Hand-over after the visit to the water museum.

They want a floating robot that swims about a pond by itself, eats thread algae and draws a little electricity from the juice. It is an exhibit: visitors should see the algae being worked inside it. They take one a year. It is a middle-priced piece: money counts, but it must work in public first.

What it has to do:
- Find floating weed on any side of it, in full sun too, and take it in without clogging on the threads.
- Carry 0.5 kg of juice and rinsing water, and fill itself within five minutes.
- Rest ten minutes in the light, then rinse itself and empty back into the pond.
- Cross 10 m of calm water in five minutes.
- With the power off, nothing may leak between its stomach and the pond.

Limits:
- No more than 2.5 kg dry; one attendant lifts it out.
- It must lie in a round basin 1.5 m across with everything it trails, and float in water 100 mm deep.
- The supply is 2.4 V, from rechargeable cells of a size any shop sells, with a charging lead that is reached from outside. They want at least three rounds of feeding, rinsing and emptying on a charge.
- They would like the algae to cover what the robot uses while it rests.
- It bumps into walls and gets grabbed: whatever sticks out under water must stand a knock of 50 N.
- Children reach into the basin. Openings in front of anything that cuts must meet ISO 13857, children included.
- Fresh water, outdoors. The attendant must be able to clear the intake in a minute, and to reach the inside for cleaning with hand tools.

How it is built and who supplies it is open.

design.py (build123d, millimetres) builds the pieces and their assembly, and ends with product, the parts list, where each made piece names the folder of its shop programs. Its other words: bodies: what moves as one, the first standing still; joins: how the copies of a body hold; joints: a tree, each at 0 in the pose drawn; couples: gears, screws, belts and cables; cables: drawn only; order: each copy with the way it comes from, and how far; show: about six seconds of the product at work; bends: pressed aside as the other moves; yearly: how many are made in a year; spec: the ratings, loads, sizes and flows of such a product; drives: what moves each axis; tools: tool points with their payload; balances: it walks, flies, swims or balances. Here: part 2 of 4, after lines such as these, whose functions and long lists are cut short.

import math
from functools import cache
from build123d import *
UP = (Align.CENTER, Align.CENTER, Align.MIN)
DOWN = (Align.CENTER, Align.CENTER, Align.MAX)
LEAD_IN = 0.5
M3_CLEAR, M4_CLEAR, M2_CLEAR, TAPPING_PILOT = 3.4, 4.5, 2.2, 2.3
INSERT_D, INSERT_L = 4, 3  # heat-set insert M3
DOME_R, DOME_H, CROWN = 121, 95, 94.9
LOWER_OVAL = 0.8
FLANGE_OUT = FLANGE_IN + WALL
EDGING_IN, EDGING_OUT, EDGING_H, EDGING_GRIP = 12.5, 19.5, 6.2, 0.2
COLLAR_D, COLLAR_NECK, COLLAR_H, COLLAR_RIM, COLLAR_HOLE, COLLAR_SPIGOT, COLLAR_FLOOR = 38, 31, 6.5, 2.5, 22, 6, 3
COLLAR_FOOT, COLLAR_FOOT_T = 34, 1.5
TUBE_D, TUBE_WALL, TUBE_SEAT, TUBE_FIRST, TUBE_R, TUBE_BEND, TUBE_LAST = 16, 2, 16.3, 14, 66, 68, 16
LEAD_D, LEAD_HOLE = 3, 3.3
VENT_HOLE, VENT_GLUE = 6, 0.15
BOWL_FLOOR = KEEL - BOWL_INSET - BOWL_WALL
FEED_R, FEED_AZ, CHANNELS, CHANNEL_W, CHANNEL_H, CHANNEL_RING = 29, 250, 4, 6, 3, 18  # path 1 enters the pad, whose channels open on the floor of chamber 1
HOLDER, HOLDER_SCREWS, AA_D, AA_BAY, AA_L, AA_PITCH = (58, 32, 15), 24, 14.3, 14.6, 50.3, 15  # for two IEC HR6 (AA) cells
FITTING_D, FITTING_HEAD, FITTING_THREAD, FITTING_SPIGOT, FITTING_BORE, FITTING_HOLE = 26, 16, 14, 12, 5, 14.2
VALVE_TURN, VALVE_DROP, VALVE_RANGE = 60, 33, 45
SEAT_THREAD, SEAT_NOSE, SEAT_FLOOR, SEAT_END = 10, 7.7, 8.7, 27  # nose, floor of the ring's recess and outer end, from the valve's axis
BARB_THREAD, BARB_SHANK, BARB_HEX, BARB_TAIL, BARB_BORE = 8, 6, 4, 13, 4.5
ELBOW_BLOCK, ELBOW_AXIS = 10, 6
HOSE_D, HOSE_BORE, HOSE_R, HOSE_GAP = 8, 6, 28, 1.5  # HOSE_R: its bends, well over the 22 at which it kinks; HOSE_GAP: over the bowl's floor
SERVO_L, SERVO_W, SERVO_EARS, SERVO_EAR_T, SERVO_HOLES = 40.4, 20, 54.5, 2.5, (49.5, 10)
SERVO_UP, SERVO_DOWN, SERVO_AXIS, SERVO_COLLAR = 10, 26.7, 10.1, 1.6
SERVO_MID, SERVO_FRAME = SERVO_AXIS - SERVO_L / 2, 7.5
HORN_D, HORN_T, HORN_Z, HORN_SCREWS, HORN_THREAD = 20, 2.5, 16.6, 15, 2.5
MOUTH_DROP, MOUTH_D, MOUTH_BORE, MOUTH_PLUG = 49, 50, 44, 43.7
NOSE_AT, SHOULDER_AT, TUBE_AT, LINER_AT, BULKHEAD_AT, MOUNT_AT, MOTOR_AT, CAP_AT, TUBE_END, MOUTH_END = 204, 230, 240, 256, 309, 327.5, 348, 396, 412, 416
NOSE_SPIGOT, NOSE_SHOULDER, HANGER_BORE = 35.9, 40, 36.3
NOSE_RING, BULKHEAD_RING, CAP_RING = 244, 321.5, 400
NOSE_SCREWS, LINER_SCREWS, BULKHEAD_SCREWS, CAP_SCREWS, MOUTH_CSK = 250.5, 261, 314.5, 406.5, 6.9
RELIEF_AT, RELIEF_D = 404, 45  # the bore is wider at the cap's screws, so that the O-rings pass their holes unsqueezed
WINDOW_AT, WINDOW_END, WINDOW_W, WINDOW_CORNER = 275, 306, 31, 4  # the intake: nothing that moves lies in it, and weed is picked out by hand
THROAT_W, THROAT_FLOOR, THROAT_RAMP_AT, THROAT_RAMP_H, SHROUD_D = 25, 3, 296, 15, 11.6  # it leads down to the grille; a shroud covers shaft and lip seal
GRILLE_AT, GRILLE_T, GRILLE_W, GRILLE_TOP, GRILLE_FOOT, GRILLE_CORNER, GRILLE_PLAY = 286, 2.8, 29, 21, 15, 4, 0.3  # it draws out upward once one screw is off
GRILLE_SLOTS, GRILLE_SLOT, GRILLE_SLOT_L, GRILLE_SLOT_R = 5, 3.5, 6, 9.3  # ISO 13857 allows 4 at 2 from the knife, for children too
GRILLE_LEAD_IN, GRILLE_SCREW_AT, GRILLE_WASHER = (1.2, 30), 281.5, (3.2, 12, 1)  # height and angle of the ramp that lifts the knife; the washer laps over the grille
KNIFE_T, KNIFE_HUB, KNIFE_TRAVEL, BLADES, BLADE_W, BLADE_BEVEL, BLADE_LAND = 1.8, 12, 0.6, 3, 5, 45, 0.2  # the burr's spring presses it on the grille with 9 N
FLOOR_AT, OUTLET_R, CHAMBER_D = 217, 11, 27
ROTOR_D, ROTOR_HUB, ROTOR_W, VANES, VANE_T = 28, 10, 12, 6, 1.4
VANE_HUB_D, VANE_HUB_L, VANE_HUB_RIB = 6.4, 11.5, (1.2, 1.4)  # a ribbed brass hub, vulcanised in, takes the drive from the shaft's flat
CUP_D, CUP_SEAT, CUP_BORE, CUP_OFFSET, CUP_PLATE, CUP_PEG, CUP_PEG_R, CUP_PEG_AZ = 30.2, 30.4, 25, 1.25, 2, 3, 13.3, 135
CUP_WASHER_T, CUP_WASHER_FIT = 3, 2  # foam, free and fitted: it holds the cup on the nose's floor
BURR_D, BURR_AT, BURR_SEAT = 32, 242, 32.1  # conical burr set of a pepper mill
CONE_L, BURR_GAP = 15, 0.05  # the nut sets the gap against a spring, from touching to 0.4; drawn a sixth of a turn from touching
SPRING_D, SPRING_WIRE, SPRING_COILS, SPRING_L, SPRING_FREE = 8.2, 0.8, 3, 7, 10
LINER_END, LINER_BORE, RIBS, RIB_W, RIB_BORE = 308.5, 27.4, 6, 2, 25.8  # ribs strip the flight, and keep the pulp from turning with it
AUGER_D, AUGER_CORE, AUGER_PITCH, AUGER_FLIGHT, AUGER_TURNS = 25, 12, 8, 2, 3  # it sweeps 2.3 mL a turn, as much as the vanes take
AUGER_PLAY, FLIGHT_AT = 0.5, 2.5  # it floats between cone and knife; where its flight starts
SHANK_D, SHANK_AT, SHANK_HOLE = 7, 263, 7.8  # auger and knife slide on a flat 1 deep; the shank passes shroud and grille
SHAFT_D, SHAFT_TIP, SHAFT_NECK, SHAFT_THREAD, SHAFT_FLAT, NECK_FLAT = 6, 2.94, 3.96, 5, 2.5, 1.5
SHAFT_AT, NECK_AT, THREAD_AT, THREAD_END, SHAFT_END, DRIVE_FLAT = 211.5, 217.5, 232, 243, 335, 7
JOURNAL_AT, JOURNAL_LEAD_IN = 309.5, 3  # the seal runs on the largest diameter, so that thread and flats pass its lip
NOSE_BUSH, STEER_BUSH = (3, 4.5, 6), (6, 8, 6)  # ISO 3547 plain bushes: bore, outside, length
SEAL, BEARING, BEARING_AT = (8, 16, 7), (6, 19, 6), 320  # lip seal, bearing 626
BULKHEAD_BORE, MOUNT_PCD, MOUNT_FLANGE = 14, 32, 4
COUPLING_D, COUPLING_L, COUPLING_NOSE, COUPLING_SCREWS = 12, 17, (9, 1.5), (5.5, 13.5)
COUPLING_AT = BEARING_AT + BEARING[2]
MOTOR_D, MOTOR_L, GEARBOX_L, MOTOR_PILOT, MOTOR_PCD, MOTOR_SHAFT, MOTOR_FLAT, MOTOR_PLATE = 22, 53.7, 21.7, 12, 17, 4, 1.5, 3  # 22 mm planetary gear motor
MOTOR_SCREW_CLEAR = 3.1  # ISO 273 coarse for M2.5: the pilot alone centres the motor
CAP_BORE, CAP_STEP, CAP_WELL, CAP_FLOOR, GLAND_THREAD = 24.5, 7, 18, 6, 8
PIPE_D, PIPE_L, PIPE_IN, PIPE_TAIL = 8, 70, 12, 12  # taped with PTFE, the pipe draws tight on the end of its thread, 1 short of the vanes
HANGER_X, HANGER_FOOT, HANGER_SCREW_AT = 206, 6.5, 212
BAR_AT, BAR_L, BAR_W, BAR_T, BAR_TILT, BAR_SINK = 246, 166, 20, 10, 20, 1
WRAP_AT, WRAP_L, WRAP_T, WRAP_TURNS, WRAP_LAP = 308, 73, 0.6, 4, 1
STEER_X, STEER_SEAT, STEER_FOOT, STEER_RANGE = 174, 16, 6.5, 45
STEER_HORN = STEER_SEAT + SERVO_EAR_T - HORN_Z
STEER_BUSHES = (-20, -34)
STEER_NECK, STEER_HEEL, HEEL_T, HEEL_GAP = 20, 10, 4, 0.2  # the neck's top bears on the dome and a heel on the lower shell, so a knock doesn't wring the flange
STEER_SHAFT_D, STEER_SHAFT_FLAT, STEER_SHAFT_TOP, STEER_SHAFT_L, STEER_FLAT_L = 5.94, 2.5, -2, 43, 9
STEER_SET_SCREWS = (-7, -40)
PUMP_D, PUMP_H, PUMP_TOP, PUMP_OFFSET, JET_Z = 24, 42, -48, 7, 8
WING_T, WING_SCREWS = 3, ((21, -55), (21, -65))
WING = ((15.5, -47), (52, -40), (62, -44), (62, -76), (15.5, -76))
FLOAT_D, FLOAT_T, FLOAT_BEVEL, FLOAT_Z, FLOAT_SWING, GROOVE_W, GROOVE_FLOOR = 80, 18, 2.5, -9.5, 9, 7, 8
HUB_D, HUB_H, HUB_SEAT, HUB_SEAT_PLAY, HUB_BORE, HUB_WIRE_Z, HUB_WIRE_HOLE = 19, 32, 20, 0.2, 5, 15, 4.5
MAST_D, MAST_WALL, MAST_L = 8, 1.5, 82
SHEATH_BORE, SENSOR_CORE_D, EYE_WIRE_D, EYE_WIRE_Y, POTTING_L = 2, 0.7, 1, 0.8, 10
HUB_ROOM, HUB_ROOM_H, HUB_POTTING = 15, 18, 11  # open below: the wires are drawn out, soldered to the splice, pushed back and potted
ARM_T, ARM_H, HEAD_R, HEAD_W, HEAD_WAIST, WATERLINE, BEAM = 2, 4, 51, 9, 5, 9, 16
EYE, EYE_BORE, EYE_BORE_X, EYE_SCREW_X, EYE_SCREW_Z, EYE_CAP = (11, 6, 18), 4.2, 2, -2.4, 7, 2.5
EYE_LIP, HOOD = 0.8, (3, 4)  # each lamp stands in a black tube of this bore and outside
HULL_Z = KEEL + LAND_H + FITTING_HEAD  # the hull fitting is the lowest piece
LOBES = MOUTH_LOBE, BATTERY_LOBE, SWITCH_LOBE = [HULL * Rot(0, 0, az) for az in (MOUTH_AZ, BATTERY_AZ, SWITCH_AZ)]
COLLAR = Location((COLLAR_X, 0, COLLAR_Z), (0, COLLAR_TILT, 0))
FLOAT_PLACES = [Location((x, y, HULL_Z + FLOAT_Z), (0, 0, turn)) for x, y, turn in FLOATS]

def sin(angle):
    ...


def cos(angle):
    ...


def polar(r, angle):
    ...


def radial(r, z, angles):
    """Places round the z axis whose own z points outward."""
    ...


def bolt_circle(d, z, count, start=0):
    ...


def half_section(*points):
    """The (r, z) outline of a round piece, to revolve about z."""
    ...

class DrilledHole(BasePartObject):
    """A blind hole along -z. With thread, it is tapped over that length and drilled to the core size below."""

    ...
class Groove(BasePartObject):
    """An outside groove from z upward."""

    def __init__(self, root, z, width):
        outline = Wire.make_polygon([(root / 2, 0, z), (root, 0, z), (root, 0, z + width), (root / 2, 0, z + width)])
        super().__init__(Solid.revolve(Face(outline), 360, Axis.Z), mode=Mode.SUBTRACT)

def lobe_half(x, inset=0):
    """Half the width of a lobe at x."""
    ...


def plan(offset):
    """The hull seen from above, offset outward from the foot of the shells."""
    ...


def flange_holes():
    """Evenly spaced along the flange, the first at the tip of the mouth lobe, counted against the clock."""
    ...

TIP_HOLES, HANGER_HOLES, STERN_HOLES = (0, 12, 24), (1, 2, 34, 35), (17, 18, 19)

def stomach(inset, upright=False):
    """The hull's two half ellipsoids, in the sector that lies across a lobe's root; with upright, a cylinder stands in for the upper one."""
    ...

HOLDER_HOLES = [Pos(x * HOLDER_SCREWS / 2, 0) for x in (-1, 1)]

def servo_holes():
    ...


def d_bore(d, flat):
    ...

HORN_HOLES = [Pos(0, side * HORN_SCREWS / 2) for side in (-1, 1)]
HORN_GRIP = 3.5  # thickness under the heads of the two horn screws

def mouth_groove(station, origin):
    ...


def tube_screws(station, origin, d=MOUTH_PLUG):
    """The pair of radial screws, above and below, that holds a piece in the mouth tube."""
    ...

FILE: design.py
def make_cup_washer():
    with BuildPart() as washer:
        Cylinder(CUP_D / 2, CUP_WASHER_T, align=UP)
        Hole(CHAMBER_D / 2)
    return washer.part


LINER_L, GRILLE_BACK = LINER_END - LINER_AT, GRILLE_AT + GRILLE_T
LINER_OUTSIDE = [(MOUTH_PLUG / 2 - LEAD_IN, 0), (MOUTH_PLUG / 2, LEAD_IN), (MOUTH_PLUG / 2, LINER_L - LEAD_IN), (MOUTH_PLUG / 2 - LEAD_IN, LINER_L)]
LINER_INSIDE = [(SEAL[0] / 2 + 0.5, LINER_L), (SHANK_HOLE / 2, LINER_L - JOURNAL_LEAD_IN), (SHANK_HOLE / 2, GRILLE_AT - LINER_AT), (LINER_BORE / 2, GRILLE_AT - LINER_AT), (LINER_BORE / 2, 0)]
LINER_HOLES = [*tube_screws(LINER_SCREWS, LINER_AT), *radial(GRILLE_TOP, GRILLE_SCREW_AT - LINER_AT, [180])]
LINER_HOLE_DEPTH = (MOUTH_PLUG - LINER_BORE) / 2 + 1


def make_auger_liner():  # the auger's barrel, the grille's guide and the intake's throat; its far end shuts weed off from the lip seal
    section = half_section(*LINER_OUTSIDE, *LINER_INSIDE)
    front, back, ramp, end = (z - LINER_AT for z in (GRILLE_AT - GRILLE_PLAY, GRILLE_BACK, THROAT_RAMP_AT, WINDOW_END))
    with BuildPart() as throat:
        with BuildSketch(Plane.XZ):
            Polygon((THROAT_FLOOR, back), (THROAT_FLOOR, ramp), (THROAT_FLOOR - THROAT_RAMP_H, end), (-MOUTH_D, end), (-MOUTH_D, back), align=None)
        extrude(amount=THROAT_W / 2, both=True)
        Cylinder(SHROUD_D / 2, LINER_L, align=UP, mode=Mode.SUBTRACT)
    with BuildPart() as liner:
        revolve(section, Axis.Z)
        with PolarLocations(RIB_BORE / 2, RIBS, 180 / RIBS):
            Box(RIB_W, RIB_W, front, align=(Align.MIN, Align.CENTER, Align.MIN))
        add(throat.part, mode=Mode.SUBTRACT)
        with BuildSketch(Plane.XY.offset(front)):
            with Locations((GRILLE_FOOT, 0)):
                RectangleRounded(MOUTH_D, GRILLE_W + 2 * GRILLE_PLAY, GRILLE_CORNER - 1, align=(Align.MAX, Align.CENTER))
        extrude(amount=back - front, mode=Mode.SUBTRACT)
        with Locations((-GRILLE_TOP, 0, WINDOW_AT - LINER_AT)):
            Box(MOUTH_D, MOUTH_D, back + LINER_AT - WINDOW_AT, align=(Align.MAX, Align.CENTER, Align.MIN), mode=Mode.SUBTRACT)  # land for the grille's washer
        with Locations(*LINER_HOLES):
            Cylinder(INSERT_D / 2 + 0.05, LINER_HOLE_DEPTH, align=DOWN, mode=Mode.SUBTRACT)  # room for glue
    return liner.part


def bevel(edge, z, angle):
    """What is ground off a flat piece: the metal lies left of the edge and rises from z at that angle; a negative angle takes the underside."""
    start, end = (Vector(*corner, z) for corner in edge)
    along, reach, run_out = (end - start).normalized(), 5, 0.5
    with BuildPart() as wedge:
        with BuildSketch(Plane(start - along * run_out, x_dir=(-along.Y, along.X, 0), z_dir=along)):
            Polygon((0, 0), polar(reach, angle), (0, reach * sin(angle)), align=None)
        extrude(amount=(end - start).length + 2 * run_out, dir=along)
    return wedge.part


GRILLE_BEVELS = [dict(edge=[[GRILLE_FOOT, -GRILLE_W / 2], [GRILLE_FOOT, GRILLE_W / 2]], z=GRILLE_LEAD_IN[0], angle=-GRILLE_LEAD_IN[1])]
KNIFE_BEVELS = [dict(edge=[[round(v, 2) for v in tuple(Vector(x, -BLADE_W / 2).rotate(Axis.Z, 360 * k / BLADES))[:2]] for x in (KNIFE_HUB / 2 + 1, AUGER_D / 2)], z=BLADE_LAND, angle=BLADE_BEVEL)
                for k in range(BLADES)]


def grille_outline():
    with BuildSketch() as outline:
        with Locations((GRILLE_FOOT, 0)):
            RectangleRounded(GRILLE_TOP + GRILLE_FOOT, GRILLE_W, GRILLE_CORNER, align=(Align.MAX, Align.CENTER))
        SlotCenterPoint((GRILLE_FOOT, 0), (0, 0), SHANK_HOLE, mode=Mode.SUBTRACT)  # straddles the shaft
        with PolarLocations(GRILLE_SLOT_R, GRILLE_SLOTS, 90, 180, endpoint=True):
            SlotOverall(GRILLE_SLOT_L, GRILLE_SLOT, mode=Mode.SUBTRACT)
    return outline.sketch


def make_grille():  # finger guard and cutting plate in one; the knife runs on z = 0
    outline, ramps = grille_outline(), [bevel(**cut) for cut in GRILLE_BEVELS]
    with BuildPart() as grille:
        extrude(outline, amount=GRILLE_T)
        add(ramps, mode=Mode.SUBTRACT)
    return grille.part


def shank_bore():
    return d_bore(SHANK_D + 0.2, SHAFT_FLAT + 0.1)


def knife_outline():
    bore = shank_bore()
    with BuildSketch() as outline:
        Circle(KNIFE_HUB / 2)
        with PolarLocations(0, BLADES):
            Rectangle(AUGER_D, BLADE_W, align=(Align.MIN, Align.CENTER))
        Circle(AUGER_D / 2, mode=Mode.INTERSECT)
        add(bore, mode=Mode.SUBTRACT)
    return outline.sketch


def make_knife():  # it wipes the grille as in a mincer, and chops what the slots draw in to 8 mm, too short to wind on the auger
    outline, edges = knife_outline(), [bevel(**cut) for cut in KNIFE_BEVELS]
    with BuildPart() as knife:
        extrude(outline, amount=KNIFE_T)
        add(edges, mode=Mode.SUBTRACT)
    return knife.part


BULKHEAD_L = MOUNT_AT - BULKHEAD_AT
SEAL_DEPTH = SEAL[2] + 0.3
BULKHEAD_OUTSIDE = [(MOUTH_PLUG / 2 - LEAD_IN, 0), (MOUTH_PLUG / 2, LEAD_IN), (MOUTH_PLUG / 2, BULKHEAD_L - LEAD_IN), (MOUTH_PLUG / 2 - LEAD_IN, BULKHEAD_L)]
SEAL_SEAT = [(SEAL[1] / 2 + 0.3, 0), (SEAL[1] / 2, 0.8), (SEAL[1] / 2, SEAL_DEPTH), (BULKHEAD_BORE / 2, SEAL_DEPTH)]
BEARING_SEAT = [(BEARING[1] / 2 + LEAD_IN, BULKHEAD_L), (BEARING[1] / 2, BULKHEAD_L - LEAD_IN), (BEARING[1] / 2, BEARING_AT - BULKHEAD_AT), (BULKHEAD_BORE / 2, BEARING_AT - BULKHEAD_AT)]
MOUNT_SCREWS, MOUNT_SCREW_HOLE, PLUG_SCREW_HOLE = bolt_circle(MOUNT_PCD, 0, 3, 60), dict(d=3, depth=8, thread=7), dict(d=3, depth=9, thread=8)


def make_motor_bulkhead():
    section = half_section(*BULKHEAD_OUTSIDE, *BEARING_SEAT, *SEAL_SEAT[::-1])
    with BuildPart() as bulkhead:
        revolve(section, Axis.Z)
        Groove(*mouth_groove(BULKHEAD_RING, BULKHEAD_AT))
        with Locations(*tube_screws(BULKHEAD_SCREWS, BULKHEAD_AT)):
            DrilledHole(**PLUG_SCREW_HOLE)
        with Locations((0, 0, BULKHEAD_L)), Locations(*MOUNT_SCREWS):
            DrilledHole(**MOUNT_SCREW_HOLE)
    return bulkhead.part


MOTOR_SCREWS = bolt_circle(MOTOR_PCD, 0, 4, 45)


def make_motor_mount():  # its pilot also holds the bearing's outer ring
    height, pilot = MOTOR_AT - MOUNT_AT, MOUNT_AT - COUPLING_AT
    with BuildPart() as mount:
        Cylinder(MOUNT_PCD / 2 + 4.5, MOUNT_FLANGE, align=UP)
        Cylinder(13, height, align=UP)
        Cylinder(BEARING[1] / 2 - 0.15, pilot, align=DOWN)
        with Locations((0, 0, height - MOTOR_PLATE)):
            Cylinder(COUPLING_D / 2 + 1.6, height, align=DOWN, mode=Mode.SUBTRACT)
            with Locations(*MOTOR_SCREWS):
                Cylinder(2.9, height, align=DOWN, mode=Mode.SUBTRACT)
                Hole(MOTOR_SCREW_CLEAR / 2)
        Hole(MOTOR_PILOT / 2 + 0.1)
        with Locations(*MOUNT_SCREWS):
            Hole(M3_CLEAR / 2)
        with BuildSketch(Plane.YZ):
            with Locations((0, sum(COUPLING_SCREWS) / 2 - pilot)):
                SlotOverall(12.5, 4.5, rotation=90)  # the key reaches the coupling's set screws
        extrude(amount=MOUTH_D, mode=Mode.SUBTRACT)
    return mount.part


CAP_L = MOUTH_END - CAP_AT
CAP_COLLAR, CAP_SCREW_HOLE = RELIEF_D - 0.2, dict(d=3, depth=10, thread=9)
CAP_OUTSIDE = [(MOUTH_PLUG / 2 - LEAD_IN, 0), (MOUTH_PLUG / 2, LEAD_IN), (MOUTH_PLUG / 2, RELIEF_AT - CAP_AT - LEAD_IN), (CAP_COLLAR / 2, RELIEF_AT - CAP_AT), (CAP_COLLAR / 2, TUBE_END - CAP_AT),
               (MOUTH_D / 2, TUBE_END - CAP_AT), (MOUTH_D / 2, CAP_L - 1), (MOUTH_D / 2 - 1, CAP_L)]
CAP_INSIDE = [(CAP_BORE / 2 + LEAD_IN, 0), (CAP_BORE / 2, LEAD_IN), (CAP_BORE / 2, CAP_STEP), (CAP_WELL / 2, CAP_STEP), (CAP_WELL / 2, CAP_L - CAP_FLOOR)]


def make_end_cap():
    section = half_section(*CAP_OUTSIDE, (0, CAP_L), (0, CAP_L - CAP_FLOOR), *CAP_INSIDE[::-1])
    with BuildPart() as cap:
        revolve(section, Axis.Z)
        Groove(*mouth_groove(CAP_RING, CAP_AT))
        Hole(GLAND_THREAD / 2)
        with Locations(*tube_screws(CAP_SCREWS, CAP_AT, CAP_COLLAR)):
            DrilledHole(**CAP_SCREW_HOLE)
    return cap.part


SHAFT_L = SHAFT_END - SHAFT_AT
SHAFT_NOSE = [(SHAFT_TIP / 2 - LEAD_IN, 0), (SHAFT_TIP / 2, LEAD_IN), (SHAFT_TIP / 2, NECK_AT - SHAFT_AT), (SHAFT_NECK / 2, NECK_AT - SHAFT_AT + LEAD_IN), (SHAFT_NECK / 2, THREAD_AT - SHAFT_AT),
              (SHAFT_THREAD / 2, THREAD_AT - SHAFT_AT + LEAD_IN), (SHAFT_THREAD / 2, THREAD_END - SHAFT_AT), (SHAFT_D / 2, THREAD_END - SHAFT_AT + LEAD_IN)]
SHAFT_STEP = [(SHAFT_D / 2, SHANK_AT - SHAFT_AT), (SHANK_D / 2, SHANK_AT - SHAFT_AT + LEAD_IN)]
SHAFT_JOURNAL = [(SHANK_D / 2, JOURNAL_AT - JOURNAL_LEAD_IN - SHAFT_AT), (SEAL[0] / 2, JOURNAL_AT - SHAFT_AT), (SEAL[0] / 2, BEARING_AT - SHAFT_AT), (SHAFT_D / 2, BEARING_AT - SHAFT_AT)]  # ends in the bearing's shoulder
SHAFT_TAIL = [(SHAFT_D / 2, SHAFT_L - LEAD_IN), (SHAFT_D / 2 - LEAD_IN, SHAFT_L)]
SHAFT_FLATS = ((NECK_FLAT, NECK_AT - SHAFT_AT, FLOOR_AT + ROTOR_W + 1 - SHAFT_AT), (SHAFT_FLAT, THREAD_END - SHAFT_AT, GRILLE_AT + KNIFE_TRAVEL - SHAFT_AT),
               (SHAFT_FLAT, SHAFT_L - DRIVE_FLAT, SHAFT_L))  # height, start and end: for the vanes' hub; for cone, auger and knife, which stops at its end when the grille is out; for the coupling


def make_auger_shaft():
    section = half_section((0, 0), *SHAFT_NOSE, *SHAFT_STEP, *SHAFT_JOURNAL, *SHAFT_TAIL, (0, SHAFT_L))
    with BuildPart() as shaft:
        revolve(section, Axis.Z)
        for height, start, end in SHAFT_FLATS:
            with Locations((height, 0, start)):
                Box(SHAFT_D, SHAFT_D, end - start, align=(Align.MIN, Align.CENTER, Align.MIN), mode=Mode.SUBTRACT)
    return shaft.part


SPRING_AT = TUBE_AT + CONE_L
AUGER_AT = SPRING_AT + AUGER_PLAY
AUGER_L = GRILLE_AT - KNIFE_T - AUGER_AT


def make_auger():  # right-handed: turning forward, it takes the chopped algae from the knife to the burr
    helix = Edge.make_helix(AUGER_PITCH, AUGER_PITCH * AUGER_TURNS, AUGER_CORE / 2, center=(0, 0, FLIGHT_AT))
    path = Wire([helix.trim(turn / AUGER_TURNS, (turn + 1) / AUGER_TURNS) for turn in range(AUGER_TURNS)])
    bore = shank_bore()
    with BuildPart() as flight:
        with BuildSketch(Plane.XZ):
            with Locations((AUGER_CORE / 2 - 0.5, FLIGHT_AT)):
                Rectangle((AUGER_D - AUGER_CORE) / 2 + 0.5, AUGER_FLIGHT, align=(Align.MIN, Align.CENTER))
        sweep(path=path, is_frenet=True)
    with BuildPart() as auger:
        Cylinder(AUGER_CORE / 2, AUGER_L, rotation=(0, 0, 90), align=UP)
        add(flight.part)
        extrude(bore, amount=AUGER_L, mode=Mode.SUBTRACT)
        Cylinder(SPRING_D / 2 + 0.3, SPRING_L - AUGER_PLAY, align=UP, mode=Mode.SUBTRACT)  # seat of the burr's spring
    return auger.part


def make_burr_spring():  # holds the cone back against its nut and, through the auger, the knife against the grille
    with BuildPart() as spring:
        Cylinder(SPRING_D / 2, SPRING_L, align=UP)
        Hole(SPRING_D / 2 - SPRING_WIRE)
    return spring.part


COUPLING_OUTSIDE = [(COUPLING_NOSE[0] / 2, 0), (COUPLING_NOSE[0] / 2, COUPLING_NOSE[1]), (COUPLING_D / 2 - LEAD_IN, COUPLING_NOSE[1]), (COUPLING_D / 2, COUPLING_NOSE[1] + LEAD_IN),
                    (COUPLING_D / 2, COUPLING_L - LEAD_IN), (COUPLING_D / 2 - LEAD_IN, COUPLING_L)]
COUPLING_INSIDE = [(SHAFT_D / 2 + 0.3, 0), (SHAFT_D / 2, 0.3), (SHAFT_D / 2, SHAFT_END - COUPLING_AT + 0.5), (MOTOR_SHAFT / 2, SHAFT_END - COUPLING_AT + 0.5)]
COUPLING_HOLES = [radial(COUPLING_D / 2, z, [0])[0] for z in COUPLING_SCREWS]


def make_coupling():
    section = half_section(*COUPLING_OUTSIDE, (MOTOR_SHAFT / 2, COUPLING_L), *COUPLING_INSIDE[::-1])
    with BuildPart() as coupling:
        revolve(section, Axis.Z)
        with Locations(*COUPLING_HOLES):
            Cylinder(3 / 2, COUPLING_D / 2, align=DOWN, mode=Mode.SUBTRACT)  # M3
    return coupling.part


PIPE_OUTSIDE = [(2.9, 0), (3.3, 1.5), (3, 2.5), (3, PIPE_TAIL), (PIPE_D / 2, PIPE_TAIL + 1), (PIPE_D / 2, PIPE_L - 0.7), (PIPE_D / 2 - 0.7, PIPE_L)]  # a tail for 6 mm hose, and M8 x 1
PIPE_BORE = 5


def make_juice_pipe():
    section = half_section((PIPE_BORE / 2, 0), *PIPE_OUTSIDE, (PIPE_BORE / 2, PIPE_L))
    with BuildPart() as pipe:
        revolve(section, Axis.Z)
    return pipe.part


def flange_foot(z, thickness, holes, reach):
    """A foot that lies on the flange between the shell and the edging, over some of the screw holes."""
    outer, inner = plan(EDGING_IN - 0.5), plan(2.5)
    with BuildPart() as foot:
        with BuildSketch(Plane.XY.offset(z)):
            add(outer)
            add(inner, mode=Mode.SUBTRACT)
            add(reach, mode=Mode.INTERSECT)
            with Locations(*holes):
                Circle(M3_CLEAR / 2, mode=Mode.SUBTRACT)
        extrude(amount=thickness)
    return foot.part


HANGER_R = NOSE_SPIGOT / 2 + 4


def make_mouth_hanger():
    holes = [flange_holes()[k] for k in HANGER_HOLES]
    with BuildSketch() as reach:
        with Locations((holes[1][0] - 5, 24), (holes[1][0] - 5, -54)):
            Rectangle(holes[0][0] - holes[1][0] + 12, 30, align=Align.MIN)
    feet = flange_foot(-FLANGE_OUT, -HANGER_FOOT, holes, reach.sketch)
    under = -EDGING_H - 0.5
    with BuildPart() as hanger:
        with BuildSketch(Plane.YZ.offset(HANGER_X)):
            Polygon((-41, under), (-41, -13), (-HANGER_R, 6 - MOUTH_DROP), (-HANGER_R, -MOUTH_DROP - 6), (HANGER_R, -MOUTH_DROP - 6), (HANGER_R, 6 - MOUTH_DROP), (41, -13), (41, under), align=None)
            with Locations((0, -MOUTH_DROP)):
                Circle(HANGER_R - 0.5)
                Circle(HANGER_BORE / 2, mode=Mode.SUBTRACT)
            Ellipse(lobe_half(HANGER_X) + 1.5, LOWER_OVAL * lobe_half(HANGER_X) + 1.5, mode=Mode.SUBTRACT)
        extrude(amount=SHOULDER_AT - HANGER_X)
        add(feet)
        with Locations(Location((SHOULDER_AT, 0, -MOUTH_DROP), (0, 90, 0))):
            Cone(HANGER_BORE / 2, HANGER_BORE / 2 + 0.7, 0.7, align=DOWN, mode=Mode.SUBTRACT)
        with Locations(Location((HANGER_SCREW_AT, 0, -MOUTH_DROP), (90, 0, 0))):
            Hole(M4_CLEAR / 2)
    return hanger.part


def make_side_bar():  # closed-cell foam: the two carry 60 g of the mouth's weight
    with BuildPart() as bar:
        with BuildSketch():
            RectangleRounded(BAR_L, BAR_W, 3)
        extrude(amount=BAR_T)
    return bar.part


BAR_ANGLES = (90 + BAR_TILT, 270 - BAR_TILT)


def make_wrap():
    with BuildSketch() as bundle:
        Circle(MOUTH_D / 2)
        for angle in BAR_ANGLES:
            with Locations(Rot(0, 0, angle) * Pos(MOUTH_D / 2 - BAR_SINK + BAR_T / 2, 0)):
                Rectangle(BAR_T, BAR_W)
        make_hull(bundle.edges())
    with BuildPart() as wrap:
        with BuildSketch():
            add(bundle.sketch)
            offset(amount=WRAP_T)
            add(bundle.sketch, mode=Mode.SUBTRACT)
        extrude(amount=WRAP_L)
        with BuildSketch(*[Plane.XY.offset(k * (WRAP_L - WRAP_LAP) / WRAP_TURNS) for k in range(1, WRAP_TURNS)]):  # each turn laps over the last
            add(bundle.sketch)
            offset(amount=1.5 * WRAP_T)
            add(bundle.sketch, mode=Mode.SUBTRACT)
        extrude(amount=WRAP_LAP)
    return wrap.part

# ---------------------------------------------------------------- steering
def make_steering_bracket():
    holes = [(-x, -y) for x, y in (flange_holes()[k] for k in STERN_HOLES)]
    with BuildSketch() as reach:
        with Locations((-DOME_R, 0)):
            Rectangle(50, 2 * abs(holes[0][1]) + 12)
    foot = flange_foot(FLANGE_OUT, STEER_FOOT, [(-x, -y) for x, y in holes], reach.sketch).rotate(Axis.Z, 180)
    root, leg, cheek, boss = DOME_R - 6, DOME_R + EDGING_OUT + 2, SERVO_W / 2 + 4.5, STEER_BUSH[1] / 2 + 3
    bottom, frame, end = STEER_BUSHES[1], STEER_SEAT - SERVO_FRAME, STEER_X + SERVO_MID + SERVO_EARS / 2 + 2
    ear, case, under, toe = STEER_X + SERVO_MID - SERVO_EARS / 2 - 1, STEER_X + SERVO_MID - SERVO_L / 2 - 0.3, EDGING_H + 1, root - 10
    skin, pad = stomach(-HEEL_GAP), stomach(-HEEL_GAP - HEEL_T)
    with BuildPart() as heel:
        with Locations((toe, 0, bottom)):
            Box(leg - toe, 2 * cheek, STEER_HEEL, align=(Align.MIN, Align.CENTER, Align.MIN))
        add(pad, mode=Mode.INTERSECT)
    with BuildPart() as bracket:
        with BuildSketch(Plane.XZ.offset(cheek), Plane.XZ.offset(3 - cheek)):
            Polygon((root, under), (leg, under), (leg, bottom + 2 * STEER_HEEL), (root, bottom + STEER_HEEL), (toe, bottom + STEER_HEEL), (toe, bottom), (leg + 12, bottom), (leg + 16, 0),
                    (end - 10, frame), (end - 10, STEER_SEAT), (leg + 12, STEER_NECK), (root, STEER_NECK), align=None)
        extrude(amount=-3)
        with BuildSketch(Plane.XZ):  # the neck, solid from cheek to cheek
            Polygon((root, under), (case, under), (case, STEER_SEAT), (ear, STEER_SEAT), (ear, STEER_NECK), (root, STEER_NECK), align=None)
        extrude(amount=cheek, both=True)
        add(heel.part)
        add(skin, mode=Mode.SUBTRACT)
        add(foot)
        with BuildSketch(Plane.XY.offset(frame)):
            with Locations((STEER_X + SERVO_MID, 0)):
                RectangleRounded(SERVO_EARS + 4, 2 * cheek, 2)
                Rectangle(SERVO_L + 0.6, SERVO_W + 0.6, mode=Mode.SUBTRACT)
        extrude(amount=STEER_SEAT - frame)
        with Locations((STEER_X, 0, STEER_SEAT)), Locations(*servo_holes()):
            Hole(TAPPING_PILOT / 2, STEER_SEAT - under)
        with BuildSketch(Plane.XY.offset(FLANGE_OUT + STEER_FOOT)):
            SlotCenterPoint((root, 0), holes[1], 9.6)  # room for the middle nut and its socket
        extrude(amount=STEER_NECK, mode=Mode.SUBTRACT)
        with Locations((*holes[1], STEER_NECK)):
            Hole(M3_CLEAR / 2, STEER_NECK - FLANGE_OUT)
        with Locations((leg, 0, bottom)):
            Box(3, 2 * cheek, -bottom, align=(Align.MIN, Align.CENTER, Align.MIN))  # web
        with BuildSketch(*[Plane.XY.offset(z) for z in STEER_BUSHES]):
            Polygon((leg, -cheek), (leg + 12, -cheek), (STEER_X, -boss), (STEER_X, boss), (leg + 12, cheek), (leg, cheek), align=None)
            with Locations((STEER_X, 0)):
                Circle(boss)
                Circle(STEER_BUSH[1] / 2 + 0.08, mode=Mode.SUBTRACT)
        extrude(amount=STEER_BUSH[2])
    return bracket.part


STEER_HUB_D, STEER_HUB_BOTTOM, STEER_BORE = 12, -12, 6.2


def make_steering_hub():
    bore = d_bore(STEER_BORE, STEER_SHAFT_FLAT + 0.1)
    with BuildPart() as hub:
        with Locations((0, 0, STEER_HORN)):
            Cylinder(HORN_D / 2, HORN_GRIP, align=DOWN)
            Cylinder(STEER_HUB_D / 2, STEER_HORN - STEER_HUB_BOTTOM, align=DOWN)
            Cylinder(2.9, 1.8, align=DOWN, mode=Mode.SUBTRACT)  # centres on the head of the horn's screw
        extrude(bore.moved(Pos(0, 0, STEER_SHAFT_TOP)), amount=-STEER_FLAT_L + 1, mode=Mode.SUBTRACT)
        with Locations((0, 0, STEER_HUB_BOTTOM)):
            Cylinder(STEER_BORE / 2, STEER_SHAFT_TOP - STEER_FLAT_L + 1 - STEER_HUB_BOTTOM, align=UP, mode=Mode.SUBTRACT)
            Cone(STEER_BORE / 2 + LEAD_IN, STEER_BORE / 2, LEAD_IN, align=UP, mode=Mode.SUBTRACT)
        with Locations((0, 0, STEER_HORN - HORN_GRIP)), Locations(*HORN_HOLES):
            Hole(HORN_THREAD / 2 + 0.2)
            Cylinder(2.8, STEER_HORN - STEER_HUB_BOTTOM, align=DOWN, mode=Mode.SUBTRACT)  # room for the screws' heads
        with Locations(*radial(0, STEER_SET_SCREWS[0], [0])):
            Cylinder(INSERT_D / 2, STEER_HUB_D, align=UP, mode=Mode.SUBTRACT)
    return hub.part


STEER_SHAFT_OUTSIDE = [(STEER_SHAFT_D / 2 - 0.4, 0), (STEER_SHAFT_D / 2, 0.4), (STEER_SHAFT_D / 2, STEER_SHAFT_L - 0.4), (STEER_SHAFT_D / 2 - 0.4, STEER_SHAFT_L)]
STEER_FLATS = ((STEER_SHAFT_FLAT, 0, STEER_FLAT_L), (STEER_SHAFT_FLAT, STEER_SHAFT_L - STEER_FLAT_L, STEER_SHAFT_L))
STEER_SHAFT_BOTTOM = STEER_SHAFT_TOP - STEER_SHAFT_L


def make_steering_shaft():
    section = half_section((0, 0), *STEER_SHAFT_OUTSIDE, (0, STEER_SHAFT_L))
    with BuildPart() as shaft:
        revolve(section, Axis.Z)
        for height, start, end in STEER_FLATS:
            with Locations((height, 0, start)):
                Box(STEER_SHAFT_D, STEER_SHAFT_D, end - start, align=(Align.MIN, Align.CENTER, Align.MIN), mode=Mode.SUBTRACT)
    return shaft.part


CLAMP_WALL, CLAMP_TOP, CLAMP_BOTTOM, CLAMP_LUGS = 2.5, PUMP_TOP - 4, PUMP_TOP - 22, 9
CLAMP_SCREW = Location((0, -PUMP_OFFSET - PUMP_D / 2 - CLAMP_WALL - 3.5, (CLAMP_TOP + CLAMP_BOTTOM) / 2), (0, 90, 0))
WING_HOLES = [Location((x, 0, z), (-90, 0, 0)) for x, z in WING_SCREWS]
WING_TAB = 8


def make_pump_clamp():  # holds the pump to one side, so that the jet passes through the steering axis
    bore = d_bore(STEER_BORE, STEER_SHAFT_FLAT + 0.1)
    outer = PUMP_D / 2 + CLAMP_WALL
    with BuildPart() as clamp:
        with Locations((0, -PUMP_OFFSET, CLAMP_BOTTOM)):
            Cylinder(outer, STEER_SHAFT_BOTTOM - CLAMP_BOTTOM, align=UP)
        with Locations((0, -PUMP_OFFSET, CLAMP_TOP)):
            Box(3 * outer, outer, 10, align=(Align.CENTER, Align.MAX, Align.MIN), mode=Mode.SUBTRACT)  # frees the half that the screw draws shut
        with Locations((0, -PUMP_OFFSET - PUMP_D / 2 + 1, CLAMP_BOTTOM)):
            Box(CLAMP_LUGS, CLAMP_WALL + 8.5, CLAMP_TOP - CLAMP_BOTTOM, align=(Align.CENTER, Align.MAX, Align.MIN))
            Box(1.5, 2 * outer, 2 * (CLAMP_TOP - CLAMP_BOTTOM) + 2, align=(Align.CENTER, Align.MAX, Align.CENTER), mode=Mode.SUBTRACT)
        with Locations((8, -WING_T / 2, CLAMP_BOTTOM)):
            Box(18, WING_TAB, CLAMP_TOP - CLAMP_BOTTOM + 2, align=(Align.MIN, Align.MAX, Align.MIN))
        with Locations((0, -PUMP_OFFSET, PUMP_TOP)):
            Cylinder(PUMP_D / 2 + 0.05, PUMP_H, align=DOWN, mode=Mode.SUBTRACT)
        with Locations((0, 0, STEER_SHAFT_BOTTOM)):
            Cylinder(STEER_HUB_D / 2, STEER_FLAT_L + 1, align=UP)
        extrude(bore.moved(Pos(0, 0, STEER_SHAFT_BOTTOM)), amount=STEER_FLAT_L - 1, mode=Mode.SUBTRACT)
        with Locations((0, 0, STEER_SHAFT_BOTTOM + STEER_FLAT_L + 1)):
            Cylinder(STEER_BORE / 2, 2, align=DOWN, mode=Mode.SUBTRACT)
            Cone(STEER_BORE / 2, STEER_BORE / 2 + LEAD_IN, LEAD_IN, align=DOWN, mode=Mode.SUBTRACT)
        with Locations(*radial(0, STEER_SET_SCREWS[1], [0])):
            Cylinder(INSERT_D / 2, STEER_HUB_D, align=UP, mode=Mode.SUBTRACT)
        with Locations(CLAMP_SCREW):
            Hole(M3_CLEAR / 2)
        with Locations(*WING_HOLES):
            Hole(TAPPING_PILOT / 2)
    return clamp.part


def make_wing():
    with BuildPart() as wing:
        with BuildSketch() as outline:
            Polygon(*WING[::-1], align=None)
            fillet(outline.vertices(), 3)
            with Locations(*WING_SCREWS):
                Circle(1.6, mode=Mode.SUBTRACT)
        extrude(amount=WING_T)
    return wing.part


# ---------------------------------------------------------------- tentacles
COLLAR_OUTSIDE = [(COLLAR_HOLE / 2 - 0.6, -COLLAR_SPIGOT), (COLLAR_HOLE / 2 - 0.1, LEAD_IN - COLLAR_SPIGOT), (COLLAR_HOLE / 2 - 0.1, 0), (COLLAR_FOOT / 2, 0), (COLLAR_FOOT / 2, COLLAR_H - COLLAR_RIM),
                  (COLLAR_D / 2, COLLAR_H - COLLAR_RIM), (COLLAR_D / 2, COLLAR_H - 1), (COLLAR_D / 2 - 1, COLLAR_H)]
COLLAR_INSIDE = [(TUBE_SEAT / 2 + LEAD_IN, COLLAR_H), (TUBE_SEAT / 2, COLLAR_H - LEAD_IN), (TUBE_SEAT / 2, -COLLAR_FLOOR)]
COLLAR_GROOVE = (COLLAR_NECK, COLLAR_FOOT_T, COLLAR_H - COLLAR_RIM - COLLAR_FOOT_T)


def make_collar():
    section = half_section(*COLLAR_OUTSIDE, *COLLAR_INSIDE, (LEAD_HOLE / 2, -COLLAR_FLOOR), (LEAD_HOLE / 2, -COLLAR_SPIGOT))
    with BuildPart() as collar:
        revolve(section, Axis.Z)
        Groove(*COLLAR_GROOVE)
    return collar.part


def tube_place(angle, on=0.0):
    """A place on the tentacle tube's centre line, so far round its bend and straight on from there."""
    return Pos(TUBE_R, 0, TUBE_FIRST) * Rot(0, angle, 0) * Pos(-TUBE_R, 0, on)


def make_tentacle_tube():
    with BuildPart() as tube:
        with BuildLine():
            Line((0, 0, 0), tube_place(0).position)
            ThreePointArc(*[tube_place(angle).position for angle in (0, TUBE_BEND / 2, TUBE_BEND)])
            Line(tube_place(TUBE_BEND).position, tube_place(TUBE_BEND, TUBE_LAST).position)
        with BuildSketch():
            Circle(TUBE_D / 2)
            Circle(TUBE_D / 2 - TUBE_WALL, mode=Mode.SUBTRACT)
        sweep()
    return tube.part


LEAD_ARCS = (((157, -285, 71), (154, -309, 43), (161, -347, 22), (185, -382, 22), (201, -410, 42), (209, -438, 80), (206, -464, 110), (202, -481, 113)),
             ((169, 283, 81), (192, 280, 78), (216, 254, 81), (238, 224, 88), (260, 186, 100), (273, 162, 109)),
             ((-325, -4, 76), (-332, -17, 58), (-328, -41, 34), (-314, -59, 14), (-297, -75, 3), (-273, -96, 2), (-250, -115, 10), (-235, -128, 33), (-225, -152, 78), (-226, -165, 104), (-228, -182, 111)))


def sheath_line(k):
    """From a collar, through its tube, in an arc over the water and into the top of a mast."""
    tube = LOBES[k] * COLLAR * Pos(0, 0, -COLLAR_FLOOR)
    bend = [(tube * tube_place(angle)).position for angle in (0, TUBE_BEND / 2, TUBE_BEND)]
    mouth, top = (tube * tube_place(TUBE_BEND, TUBE_LAST)).position, (FLOAT_PLACES[k] * Pos(0, 0, HUB_SEAT + MAST_L)).position
    with BuildLine() as line:
        Line((tube * Pos(0, 0, COLLAR_FLOOR - COLLAR_SPIGOT)).position, bend[0])
        ThreePointArc(*bend)
        Line(bend[2], mouth)
        Spline(mouth, *[(x, y, HULL_Z + z) for x, y, z in LEAD_ARCS[k]], top, tangents=((mouth - bend[2]).normalized(), (0, 0, -1)), tangent_scalars=(1, 1))
        Line(top, top - (0, 0, POTTING_L))
    return line.wire()


def sheath(k):
    """The springy white sleeve of a sensor lead, heat-set to its arc: it keeps its float at a distance, and lets it ride the ripples."""
    line = sheath_line(k)
    with BuildPart() as sleeve:
        with BuildSketch(Plane(line @ 0, z_dir=line % 0)):
            Circle(LEAD_D / 2)
            Circle(SHEATH_BORE / 2, mode=Mode.SUBTRACT)
        sweep(path=line)
    return sleeve.part


def make_float():
    with BuildPart() as disc:
        Cylinder(FLOAT_D / 2, FLOAT_T, align=UP)
        chamfer(disc.edges().group_by(Axis.Z)[-1], FLOAT_BEVEL)
        Hole((HUB_D + HUB_SEAT_PLAY) / 2)
        with Locations((0, 0, GROOVE_FLOOR)), PolarLocations(FLOAT_D / 2, 3):
            Box(FLOAT_D, GROOVE_W, FLOAT_T, align=UP, mode=Mode.SUBTRACT)
    return disc.part


HUB_OUTSIDE = [(HUB_D / 2 - LEAD_IN, 0), (HUB_D / 2, LEAD_IN), (HUB_D / 2, HUB_H - LEAD_IN), (HUB_D / 2 - LEAD_IN, HUB_H)]
HUB_WIRE_HOLES = radial(HUB_D / 2, HUB_WIRE_Z, (0, 120, 240))
HUB_INSIDE = [(HUB_ROOM / 2, 0), (HUB_ROOM / 2, HUB_ROOM_H), (HUB_BORE / 2, HUB_ROOM_H), (HUB_BORE / 2, HUB_H)]


def make_float_hub():
    section = half_section(*HUB_OUTSIDE, *HUB_INSIDE[::-1])
    with BuildPart() as hub:
        revolve(section, Axis.Z)
        with Locations((0, 0, HUB_H)):
            Hole((MAST_D + HUB_SEAT_PLAY) / 2, HUB_H - HUB_SEAT)
        with Locations(*HUB_WIRE_HOLES):
            DrilledHole(HUB_WIRE_HOLE, (HUB_D - HUB_ROOM) / 2 + 1)
    return hub.part


def make_mast():
    with BuildPart() as mast:
        Cylinder(MAST_D / 2, MAST_L, align=UP)
        Hole(MAST_D / 2 - MAST_WALL)
    return mast.part


ARM_FACE = GROOVE_W / 2 - ARM_T  # the arm lies against one wall of its groove
EYE_PLACES = [Pos(HEAD_R, ARM_FACE - EYE[1] / 2, WATERLINE) * Rot(turn, 0, 0) * Pos(0, 0, BEAM / 2) for turn in (0, 180)]  # receiver above the water, emitter below
EYE_SCREWS = [(HEAD_R + EYE_SCREW_X, WATERLINE + side * (BEAM / 2 + EYE_SCREW_Z)) for side in (1, -1)]


def make_sensor_arm():
    with BuildPart() as arm:
        with BuildSketch() as outline:
            with Locations((HUB_D / 2 + 0.1, GROOVE_FLOOR)):
                Rectangle(HEAD_R - HUB_D / 2, ARM_H, align=Align.MIN)
            with Locations((HEAD_R - 1, WATERLINE)):
                RectangleRounded(HEAD_W, BEAM + 2 * EYE[2] - 8, 1)
            with Locations((HEAD_R - 1 - HEAD_W / 2 + HEAD_WAIST, WATERLINE)):
                RectangleRounded(HEAD_W, BEAM, 2, align=(Align.MIN, Align.CENTER), mode=Mode.SUBTRACT)  # waist between the holders
            with Locations(*EYE_SCREWS):
                Circle(2 / 2, mode=Mode.SUBTRACT)  # M2
        extrude(amount=ARM_T)
    return arm.part


def make_eye_holder():  # one shape for the emitter and the receiver
    with BuildPart() as holder:
        Box(*EYE, align=UP)
        with Locations((EYE[0] / 2, 0, 0)):
            Box(1.8, EYE[1] + 2, EYE[2], align=(Align.MAX, Align.CENTER, Align.MIN))  # lips that clock it on the arm's edge
        with Locations((EYE_BORE_X, 0, EYE_LIP)):
            Hole(1.6)
            Cylinder(EYE_BORE / 2, EYE[2], align=UP, mode=Mode.SUBTRACT)
        with Locations(Location((EYE_SCREW_X, 0, EYE_SCREW_Z), (90, 0, 0))):
            Hole(M2_CLEAR / 2)
    return holder.part


# ---------------------------------------------------------------- bought units
def servo_case(down):
    with BuildPart() as case:
        with BuildSketch(Plane.XY.offset(-down)):
            with Locations((SERVO_MID, 0)):
                RectangleRounded(SERVO_L, SERVO_W, 1)
        extrude(amount=down + SERVO_UP)
        with BuildSketch(Plane.XY.offset(5), Plane.XY.offset(7 - down)):
            with Locations((SERVO_MID, 0)):
                Rectangle(SERVO_L + 1, SERVO_W + 1)
                Rectangle(SERVO_L - 0.6, SERVO_W - 0.6, mode=Mode.SUBTRACT)
        extrude(amount=0.3, mode=Mode.SUBTRACT)  # seams of lid and floor
        with BuildSketch():
            with Locations((SERVO_MID, 0)):
                RectangleRounded(SERVO_EARS, SERVO_W, 1.5)
            with Locations(*servo_holes()):
                Circle(2, mode=Mode.SUBTRACT)
        extrude(amount=SERVO_EAR_T)
        with Locations((0, 0, SERVO_UP)):
            Cylinder(4.5, SERVO_COLLAR, align=UP)
        with Locations((0, 0, SERVO_UP + SERVO_COLLAR)):
            Cylinder(3, 6, align=DOWN, mode=Mode.SUBTRACT)
    return case.part


def make_servo_output():
    with BuildPart() as output:
        with Locations((0, 0, HORN_Z)):
            Cylinder(2.95, HORN_Z - SERVO_UP - SERVO_COLLAR + 6, align=DOWN)  # 25-tooth spline
            Cylinder(4.2, 4.5, align=DOWN)
            Cylinder(HORN_D / 2, HORN_T, align=DOWN)
            Cylinder(2.7, 1.5, align=UP)  # head of the horn's screw
        with Locations(*HORN_HOLES):
            Hole(HORN_THREAD / 2)
    return output.part


MOTOR_TERMINAL = (7, -MOTOR_L - 5)


def make_gear_motor():
    with BuildPart() as motor:
        Cylinder(MOTOR_D / 2, MOTOR_L, align=DOWN)
        chamfer(motor.edges().filter_by(GeomType.CIRCLE), 0.4)
        Groove(MOTOR_D - 0.8, -GEARBOX_L, 0.5)
        Cylinder(MOTOR_PILOT / 2, 2, align=UP)
        Cylinder(MOTOR_SHAFT / 2 + 0.03, 12, mode=Mode.SUBTRACT)
        with Locations(*MOTOR_SCREWS):
            Cylinder(2.5 / 2, 4, align=DOWN, mode=Mode.SUBTRACT)
        with Locations((0, 0, -MOTOR_L)):
            Cylinder(3.5, 2, align=DOWN)
            with GridLocations(2 * MOTOR_TERMINAL[0], 0, 2, 1):
                Box(0.5, 2, -MOTOR_TERMINAL[1] - MOTOR_L, align=DOWN)
    return motor.part


def make_gear_motor_shaft():
    with BuildPart() as shaft:
        with Locations((0, 0, -6)):
            Cylinder(MOTOR_SHAFT / 2, 18, align=UP)
        with Locations((MOTOR_FLAT, 0, 4)):
            Box(4, 4, 8, align=(Align.MIN, Align.CENTER, Align.MIN), mode=Mode.SUBTRACT)
    return shaft.part


def make_pump_case():
    with BuildPart() as case:
        Cylinder(PUMP_D / 2, PUMP_H, align=UP)
        chamfer(case.edges().filter_by(GeomType.CIRCLE), 0.8)
        with Locations(Location((0, PUMP_OFFSET, JET_Z), (0, 90, 0))):
            Cylinder(3.75, 24, align=UP)
            Cylinder(2.5, 24, align=UP, mode=Mode.SUBTRACT)  # the jet
        with Locations((0, 0, 3)):
            Cylinder(10, 10, align=UP, mode=Mode.SUBTRACT)  # volute
            Cylinder(4.05, 26, align=UP, mode=Mode.SUBTRACT)
        with PolarLocations(4, 6):
            Cylinder(1.4, 4, align=UP, mode=Mode.SUBTRACT)  # inlet screen
    return case.part


def make_pump_impeller():
    with BuildPart() as impeller:
        with Locations((0, 0, 3.05)):
            Cylinder(1.5, 10, align=UP)
        with Locations((0, 0, 5)), PolarLocations(5, 4):
            Box(8, 1, 6, align=UP)
        with Locations((0, 0, 11)):
            Cylinder(9.3, 1.5, align=UP)
            Cylinder(4, 17.9, align=UP)  # magnet
    return impeller.part


def cup_wall(angle):
    """How far the vane cup's wall is from the shaft."""
    return math.sqrt((CUP_BORE / 2) ** 2 - (CUP_OFFSET * cos(angle)) ** 2) - CUP_OFFSET * sin(angle)


def vane_hub_outline():
    with BuildSketch() as outline:
        Circle(VANE_HUB_D / 2)
        with PolarLocations(VANE_HUB_D / 2, VANES):
            Rectangle(*VANE_HUB_RIB)
    return outline.sketch


def make_vane_hub():
    outline, bore = vane_hub_outline(), d_bore(SHAFT_NECK + 0.08, NECK_FLAT + 0.04)
    with BuildPart() as hub:
        extrude(outline, amount=VANE_HUB_L)
        extrude(bore, amount=VANE_HUB_L, mode=Mode.SUBTRACT)
    return hub.part


def make_vane_rotor():  # as fitted: the vanes trail, most where the wall is near
    hub = vane_hub_outline()
    with BuildPart() as rotor:
        with BuildSketch():
            Circle(ROTOR_HUB / 2)
            for root in range(0, 360, 360 // VANES):
                tip = root - 22 * math.sqrt(ROTOR_D / 2 - cup_wall(root - 25))
                SlotArc(Edge.make_tangent_arc(polar(ROTOR_HUB / 2 - 0.5, root), polar(1, root), polar(cup_wall(tip) - VANE_T / 2, tip)), VANE_T)
            add(hub, mode=Mode.SUBTRACT)
        extrude(amount=ROTOR_W)
    return rotor.part


def toothed(z, tip, root, teeth, turn):
    """One section of a burr."""
    with BuildSketch(Plane.XY.offset(z)) as section:
        Polygon(*[polar(r, turn + 360 * (k + part) / teeth) for k in range(teeth) for r, part in ((tip, 0), (root, 0.3))], align=None)
    return section.sketch


# Coarse teeth draw the algae in, and fine ones, which run out to 0.15 deep, crush them. Each row: z, outer and inner radius.
RING_FINE, RING_COARSE = ((0, 12.85, 12.7), (3, 12.2, 11.6)), ((3, 12.4, 11.7), (7, 11.8, 10.2), (LINER_AT - BURR_AT, 13.4, 12.4))
CONE_TIP, CONE_WAIST = (inner - BURR_GAP for z, outer, inner in RING_FINE)
CONE_FINE, CONE_COARSE = ((0, CONE_TIP, CONE_TIP - 0.15), (2, CONE_TIP, CONE_TIP - 0.15), (5, CONE_WAIST, 10.9)), ((5, 11.4, 10), (9, 9.4, 7), (CONE_L, 7, 5.5))


def make_burr_cone():
    stages = [[toothed(*row, teeth, 2 * row[0]) for row in rows] for rows, teeth in ((CONE_FINE, 36), (CONE_COARSE, 12))]
    bore = d_bore(SHAFT_D + 0.1, SHAFT_FLAT + 0.05)
    with BuildPart() as cone:
        for sections in stages:
            loft(sections, ruled=True)
        extrude(bore, amount=CONE_L, mode=Mode.SUBTRACT)
    return cone.part


def make_burr_ring():
    height = LINER_AT - BURR_AT
    stages = [[toothed(*row, teeth, -2 * row[0]) for row in rows] for rows, teeth in ((RING_FINE, 40), (RING_COARSE, 18))]
    with BuildPart() as ring:
        Cylinder(BURR_D / 2, height, align=UP)
        for sections in stages:
            loft(sections, ruled=True, mode=Mode.SUBTRACT)
        with PolarLocations(BURR_D / 2, 2):
            Box(3, 3.2, height, align=UP, mode=Mode.SUBTRACT)  # keyways
    return ring.part


def ring(bore, outside, height):
    with BuildPart() as part:
        Cylinder(outside / 2, height, align=UP)
        Hole(bore / 2)
    return part.part


def make_lip_seal():
    r, outer, width = SEAL[0] / 2, SEAL[1] / 2, SEAL[2]
    section = half_section((r + 1.5, 0), (outer, 0), (outer, width), (outer - 1.3, width), (outer - 1.3, 2), (r + 2, 2), (r + 2.3, width - 0.5), (r + 1.5, width - 0.5), (r, 5), (r + 1.4, 2))
    with BuildPart() as seal:
        revolve(section, Axis.Z)
    return seal.part


def o_ring(bore, cord):
    with BuildPart() as part:
        Torus((bore + cord) / 2, cord / 2)
    return part.part


def grommet(hole, bore, flange, panel):
    """Its panel lies from z = 0 down."""
    with BuildPart() as part:
        with Locations((0, 0, 0.9), (0, 0, -panel - 0.9)):
            Cylinder(flange / 2, 1.8)
        fillet(part.edges().filter_by(GeomType.CIRCLE), 0.7)
        Cylinder(hole / 2, panel, align=DOWN)
        Hole(bore / 2)
    return part.part


def make_vent():
    with BuildPart() as vent:
        Cylinder(5, 2, align=UP)
        Cylinder(VENT_HOLE / 2 - 0.1, 4, align=DOWN)
        with Locations((0, 0, 1.5)):
            Cylinder(1.8, 6, align=DOWN, mode=Mode.SUBTRACT)  # ends at the porous membrane
    return vent.part


def barb_tail(root):
    """The (r, z) outline of a tail for 6 mm hose."""
    tip = root + BARB_TAIL
    return [(3.1, 0), (3.1, tip - 4), (3.5, tip - 4), (2.9, tip), (0, tip)]


def make_barb():  # its thread is sealed with PTFE tape
    section = half_section((0, -BARB_SHANK), (BARB_THREAD / 2, -BARB_SHANK), (BARB_THREAD / 2, 0), *barb_tail(BARB_HEX))
    with BuildPart() as barb:
        revolve(section, Axis.Z)
        with BuildSketch():
            RegularPolygon(5, 6, major_radius=False, rotation=30)
        extrude(amount=BARB_HEX)
        Hole(BARB_BORE / 2)
    return barb.part


ELBOW_TAIL = Location((0, 0, ELBOW_AXIS), (-90, 0, 0))


def make_elbow():  # sealed with PTFE tape, and turned until its tail points down
    section = ELBOW_TAIL * half_section((0, 0), *barb_tail(ELBOW_BLOCK / 2))
    with BuildPart() as elbow:
        revolve(section, Axis((0, 0, ELBOW_AXIS), (0, 1, 0)))
        with Locations(ELBOW_TAIL):
            Box(ELBOW_BLOCK, ELBOW_BLOCK, ELBOW_BLOCK)
        with Locations((0, 0, -BARB_SHANK)):
            Cylinder(BARB_THREAD / 2, BARB_SHANK + ELBOW_AXIS, align=UP)
            Cylinder(BARB_BORE / 2 + 0.25, BARB_SHANK + ELBOW_AXIS + 3, align=UP, mode=Mode.SUBTRACT)
        with Locations(ELBOW_TAIL):
            Cylinder(BARB_BORE / 2, ELBOW_BLOCK + BARB_TAIL, align=UP, mode=Mode.SUBTRACT)
    return elbow.part


def make_hose_clip():
    with BuildPart() as clip:
        Cylinder(HOSE_D / 2 + 0.4, 4, align=UP)
        with Locations((0, HOSE_D / 2 + 1, 0)):
            Box(3, 2.6, 4, align=UP)  # the crimped ear
        Hole(HOSE_D / 2 - 0.15)
    return clip.part


def hose(line):
    with BuildPart() as part:
        with BuildSketch(Plane(line @ 0, z_dir=line % 0)):
            Circle(HOSE_D / 2)
            Circle(HOSE_BORE / 2, mode=Mode.SUBTRACT)
        sweep(path=line)
    return part.part


PIPE_AT, PIPE_Z = NOSE_AT + PIPE_IN - PIPE_L, -MOUTH_DROP - OUTLET_R
DIP_X = SEAT_END + ELBOW_AXIS


def make_skin_hose():  # path 1: in a loop from the valve to the barb in the bowl's floor, so chamber 1 fills from below and drains to its floor
    x, y = polar(FEED_R, FEED_AZ)
    crest, turn = -VALVE_DROP + math.sqrt((2 * HOSE_R) ** 2 - y ** 2), -SEAT_END - BARB_HEX - BARB_TAIL - 1
    with BuildLine() as line:
        Line((-SEAT_END - BARB_HEX - 1, 0, -VALVE_DROP), (turn, 0, -VALVE_DROP))
        TangentArc((turn, 0, -VALVE_DROP), (turn, y, crest), tangent=(-1, 0, 0))
        Line((turn, y, crest), (x - HOSE_R, y, crest))
        TangentArc((x - HOSE_R, y, crest), (x, y, crest - HOSE_R), tangent=(1, 0, 0))
        Line((x, y, crest - HOSE_R), (x, y, BARB_HEX + 1 - BOWL_FLOOR))
    return hose(line.wire())


def make_bowl_hose():  # path 2: straight down from the elbow to the floor of chamber 2
    with BuildLine() as line:
        Line((DIP_X, 0, -VALVE_DROP - ELBOW_BLOCK / 2 - 1), (DIP_X, 0, HOSE_GAP - BOWL_FLOOR))
    return hose(line.wire())


def make_mouth_hose():
    x, z = FITTING_D / 2 + BARB_HEX + 1, FITTING_HEAD / 2 - HULL_Z
    with BuildLine() as line:
        Line((x, 0, z), (x + BARB_TAIL + 1, 0, z))
        Spline((x + BARB_TAIL + 1, 0, z), (PIPE_AT - 2, 0, PIPE_Z), tangents=((1, 0, 0), (1, 0, 0)))
        Line((PIPE_AT - 2, 0, PIPE_Z), (PIPE_AT + PIPE_TAIL - 1, 0, PIPE_Z))
    return hose(line.wire())


def make_gland():
    with BuildPart() as gland:
        Cylinder(GLAND_THREAD / 2, CAP_FLOOR - 0.5, align=DOWN)
        with BuildSketch():
            RegularPolygon(5.5, 6, major_radius=False)
        extrude(amount=2.5)
        Cylinder(4.8, 8, align=UP)
        fillet(gland.edges().group_by(Axis.Z)[-1], 2)
        Hole(LEAD_D / 2 + 0.1)
    return gland.part


SWITCH_PIVOT, SWITCH_THROW, SWITCH_TERMINALS = 6.9, 25, ((-4.7, 0, -13.9), (0, 0, -13.9))


def make_switch_body():
    with BuildPart() as body:
        Box(13.2, 7.9, 9.7, align=DOWN)
        Cylinder(3, 9, align=UP)
        with Locations((0, 0, SWITCH_PIVOT - 2.2)):
            Cylinder(2.2, 9, align=UP, mode=Mode.SUBTRACT)
        with Locations(*SWITCH_TERMINALS):
            Box(0.8, 2, 4.2, align=UP)
    return body.part


def make_switch_lever():
    with BuildPart() as lever:
        with Locations(Location((0, 0, SWITCH_PIVOT), (0, -SWITCH_THROW / 2, 0))):
            Sphere(2.16, rotation=(90, 0, 0))
            Cone(1, 1.5, 12, align=UP)
        fillet(lever.edges().filter_by(GeomType.CIRCLE).sort_by(Axis.Z)[-1], 1.1)
    return lever.part


def make_battery_holder():
    with BuildPart() as holder:
        with BuildSketch():
            RectangleRounded(*HOLDER[:2], 1)
        extrude(amount=HOLDER[2])
        with Locations((0, 0, 1.5)), GridLocations(HOLDER[0] / 2 + 4.5, 0, 2, 1):
            Box(HOLDER[0] / 2 - 7.5, HOLDER[1] - 2.4, HOLDER[2], align=UP, mode=Mode.SUBTRACT)
        with Locations((0, 0, 9)), GridLocations(22, 0, 2, 1):
            Box(10, HOLDER[1], HOLDER[2], align=UP, mode=Mode.SUBTRACT)  # room for fingers
        with BuildSketch(Plane.YZ):  # a cradle whose lips snap over the cells
            with Locations((0, AA_Z)), GridLocations(AA_PITCH, 0, 2, 1):
                Circle(AA_BAY / 2)
                Rectangle(AA_D - 0.8, HOLDER[2], align=(Align.CENTER, Align.MIN))
        extrude(amount=7, both=True, mode=Mode.SUBTRACT)
        with Locations(*HOLDER_HOLES):
            Hole(1.2)
    return holder.part


CONTACT_X, AA_Z = HOLDER[0] / 2 - 1.9, 1.5 + AA_D / 2
AA_PLACES = [Rot(0, 0, turn) * Location((CONTACT_X - AA_L, AA_PITCH / 2, AA_Z), (0, 90, 0)) for turn in (0, 180)]


def make_battery_contacts():  # wide leaves, of a few milliohms each, drawn 0.3 into the cells
    crest = CONTACT_X - AA_L + 0.3
    with BuildPart() as leaf:
        with BuildSketch(Plane.XZ):
            Polygon((-CONTACT_X - 0.2, AA_Z + 5), (-CONTACT_X - 0.2, AA_Z + 4.5), (crest - 0.4, AA_Z), (crest - 2.4, AA_Z - 3), (crest - 2, AA_Z - 3), (crest, AA_Z), align=None)
        extrude(amount=4, both=True)
    with BuildPart() as contacts:
        with Locations((0, 0, AA_Z)), GridLocations(2 * CONTACT_X + 0.4, AA_PITCH, 2, 2):
            Box(0.4, 11, 10)
        with Locations(*[Rot(0, 0, turn) * Pos(0, AA_PITCH / 2, 0) for turn in (0, 180)]):
            add(leaf.part)
    return contacts.part


def make_aa_cell():
    with BuildPart() as cell:
        Cylinder(AA_D / 2, AA_L - 1.2, align=UP)
        Cylinder(2.55, AA_L, align=UP)
    return cell.part


LED_LEGS = (3, 0.5, 4)


def make_led():
    with BuildPart() as led:
        Cylinder(1.5, 5.1, align=UP)
        fillet(led.edges().sort_by(Axis.Z)[-1], 1.3)
        Cylinder(1.9, 1, align=UP)
        Box(*LED_LEGS, align=DOWN)
    return led.part
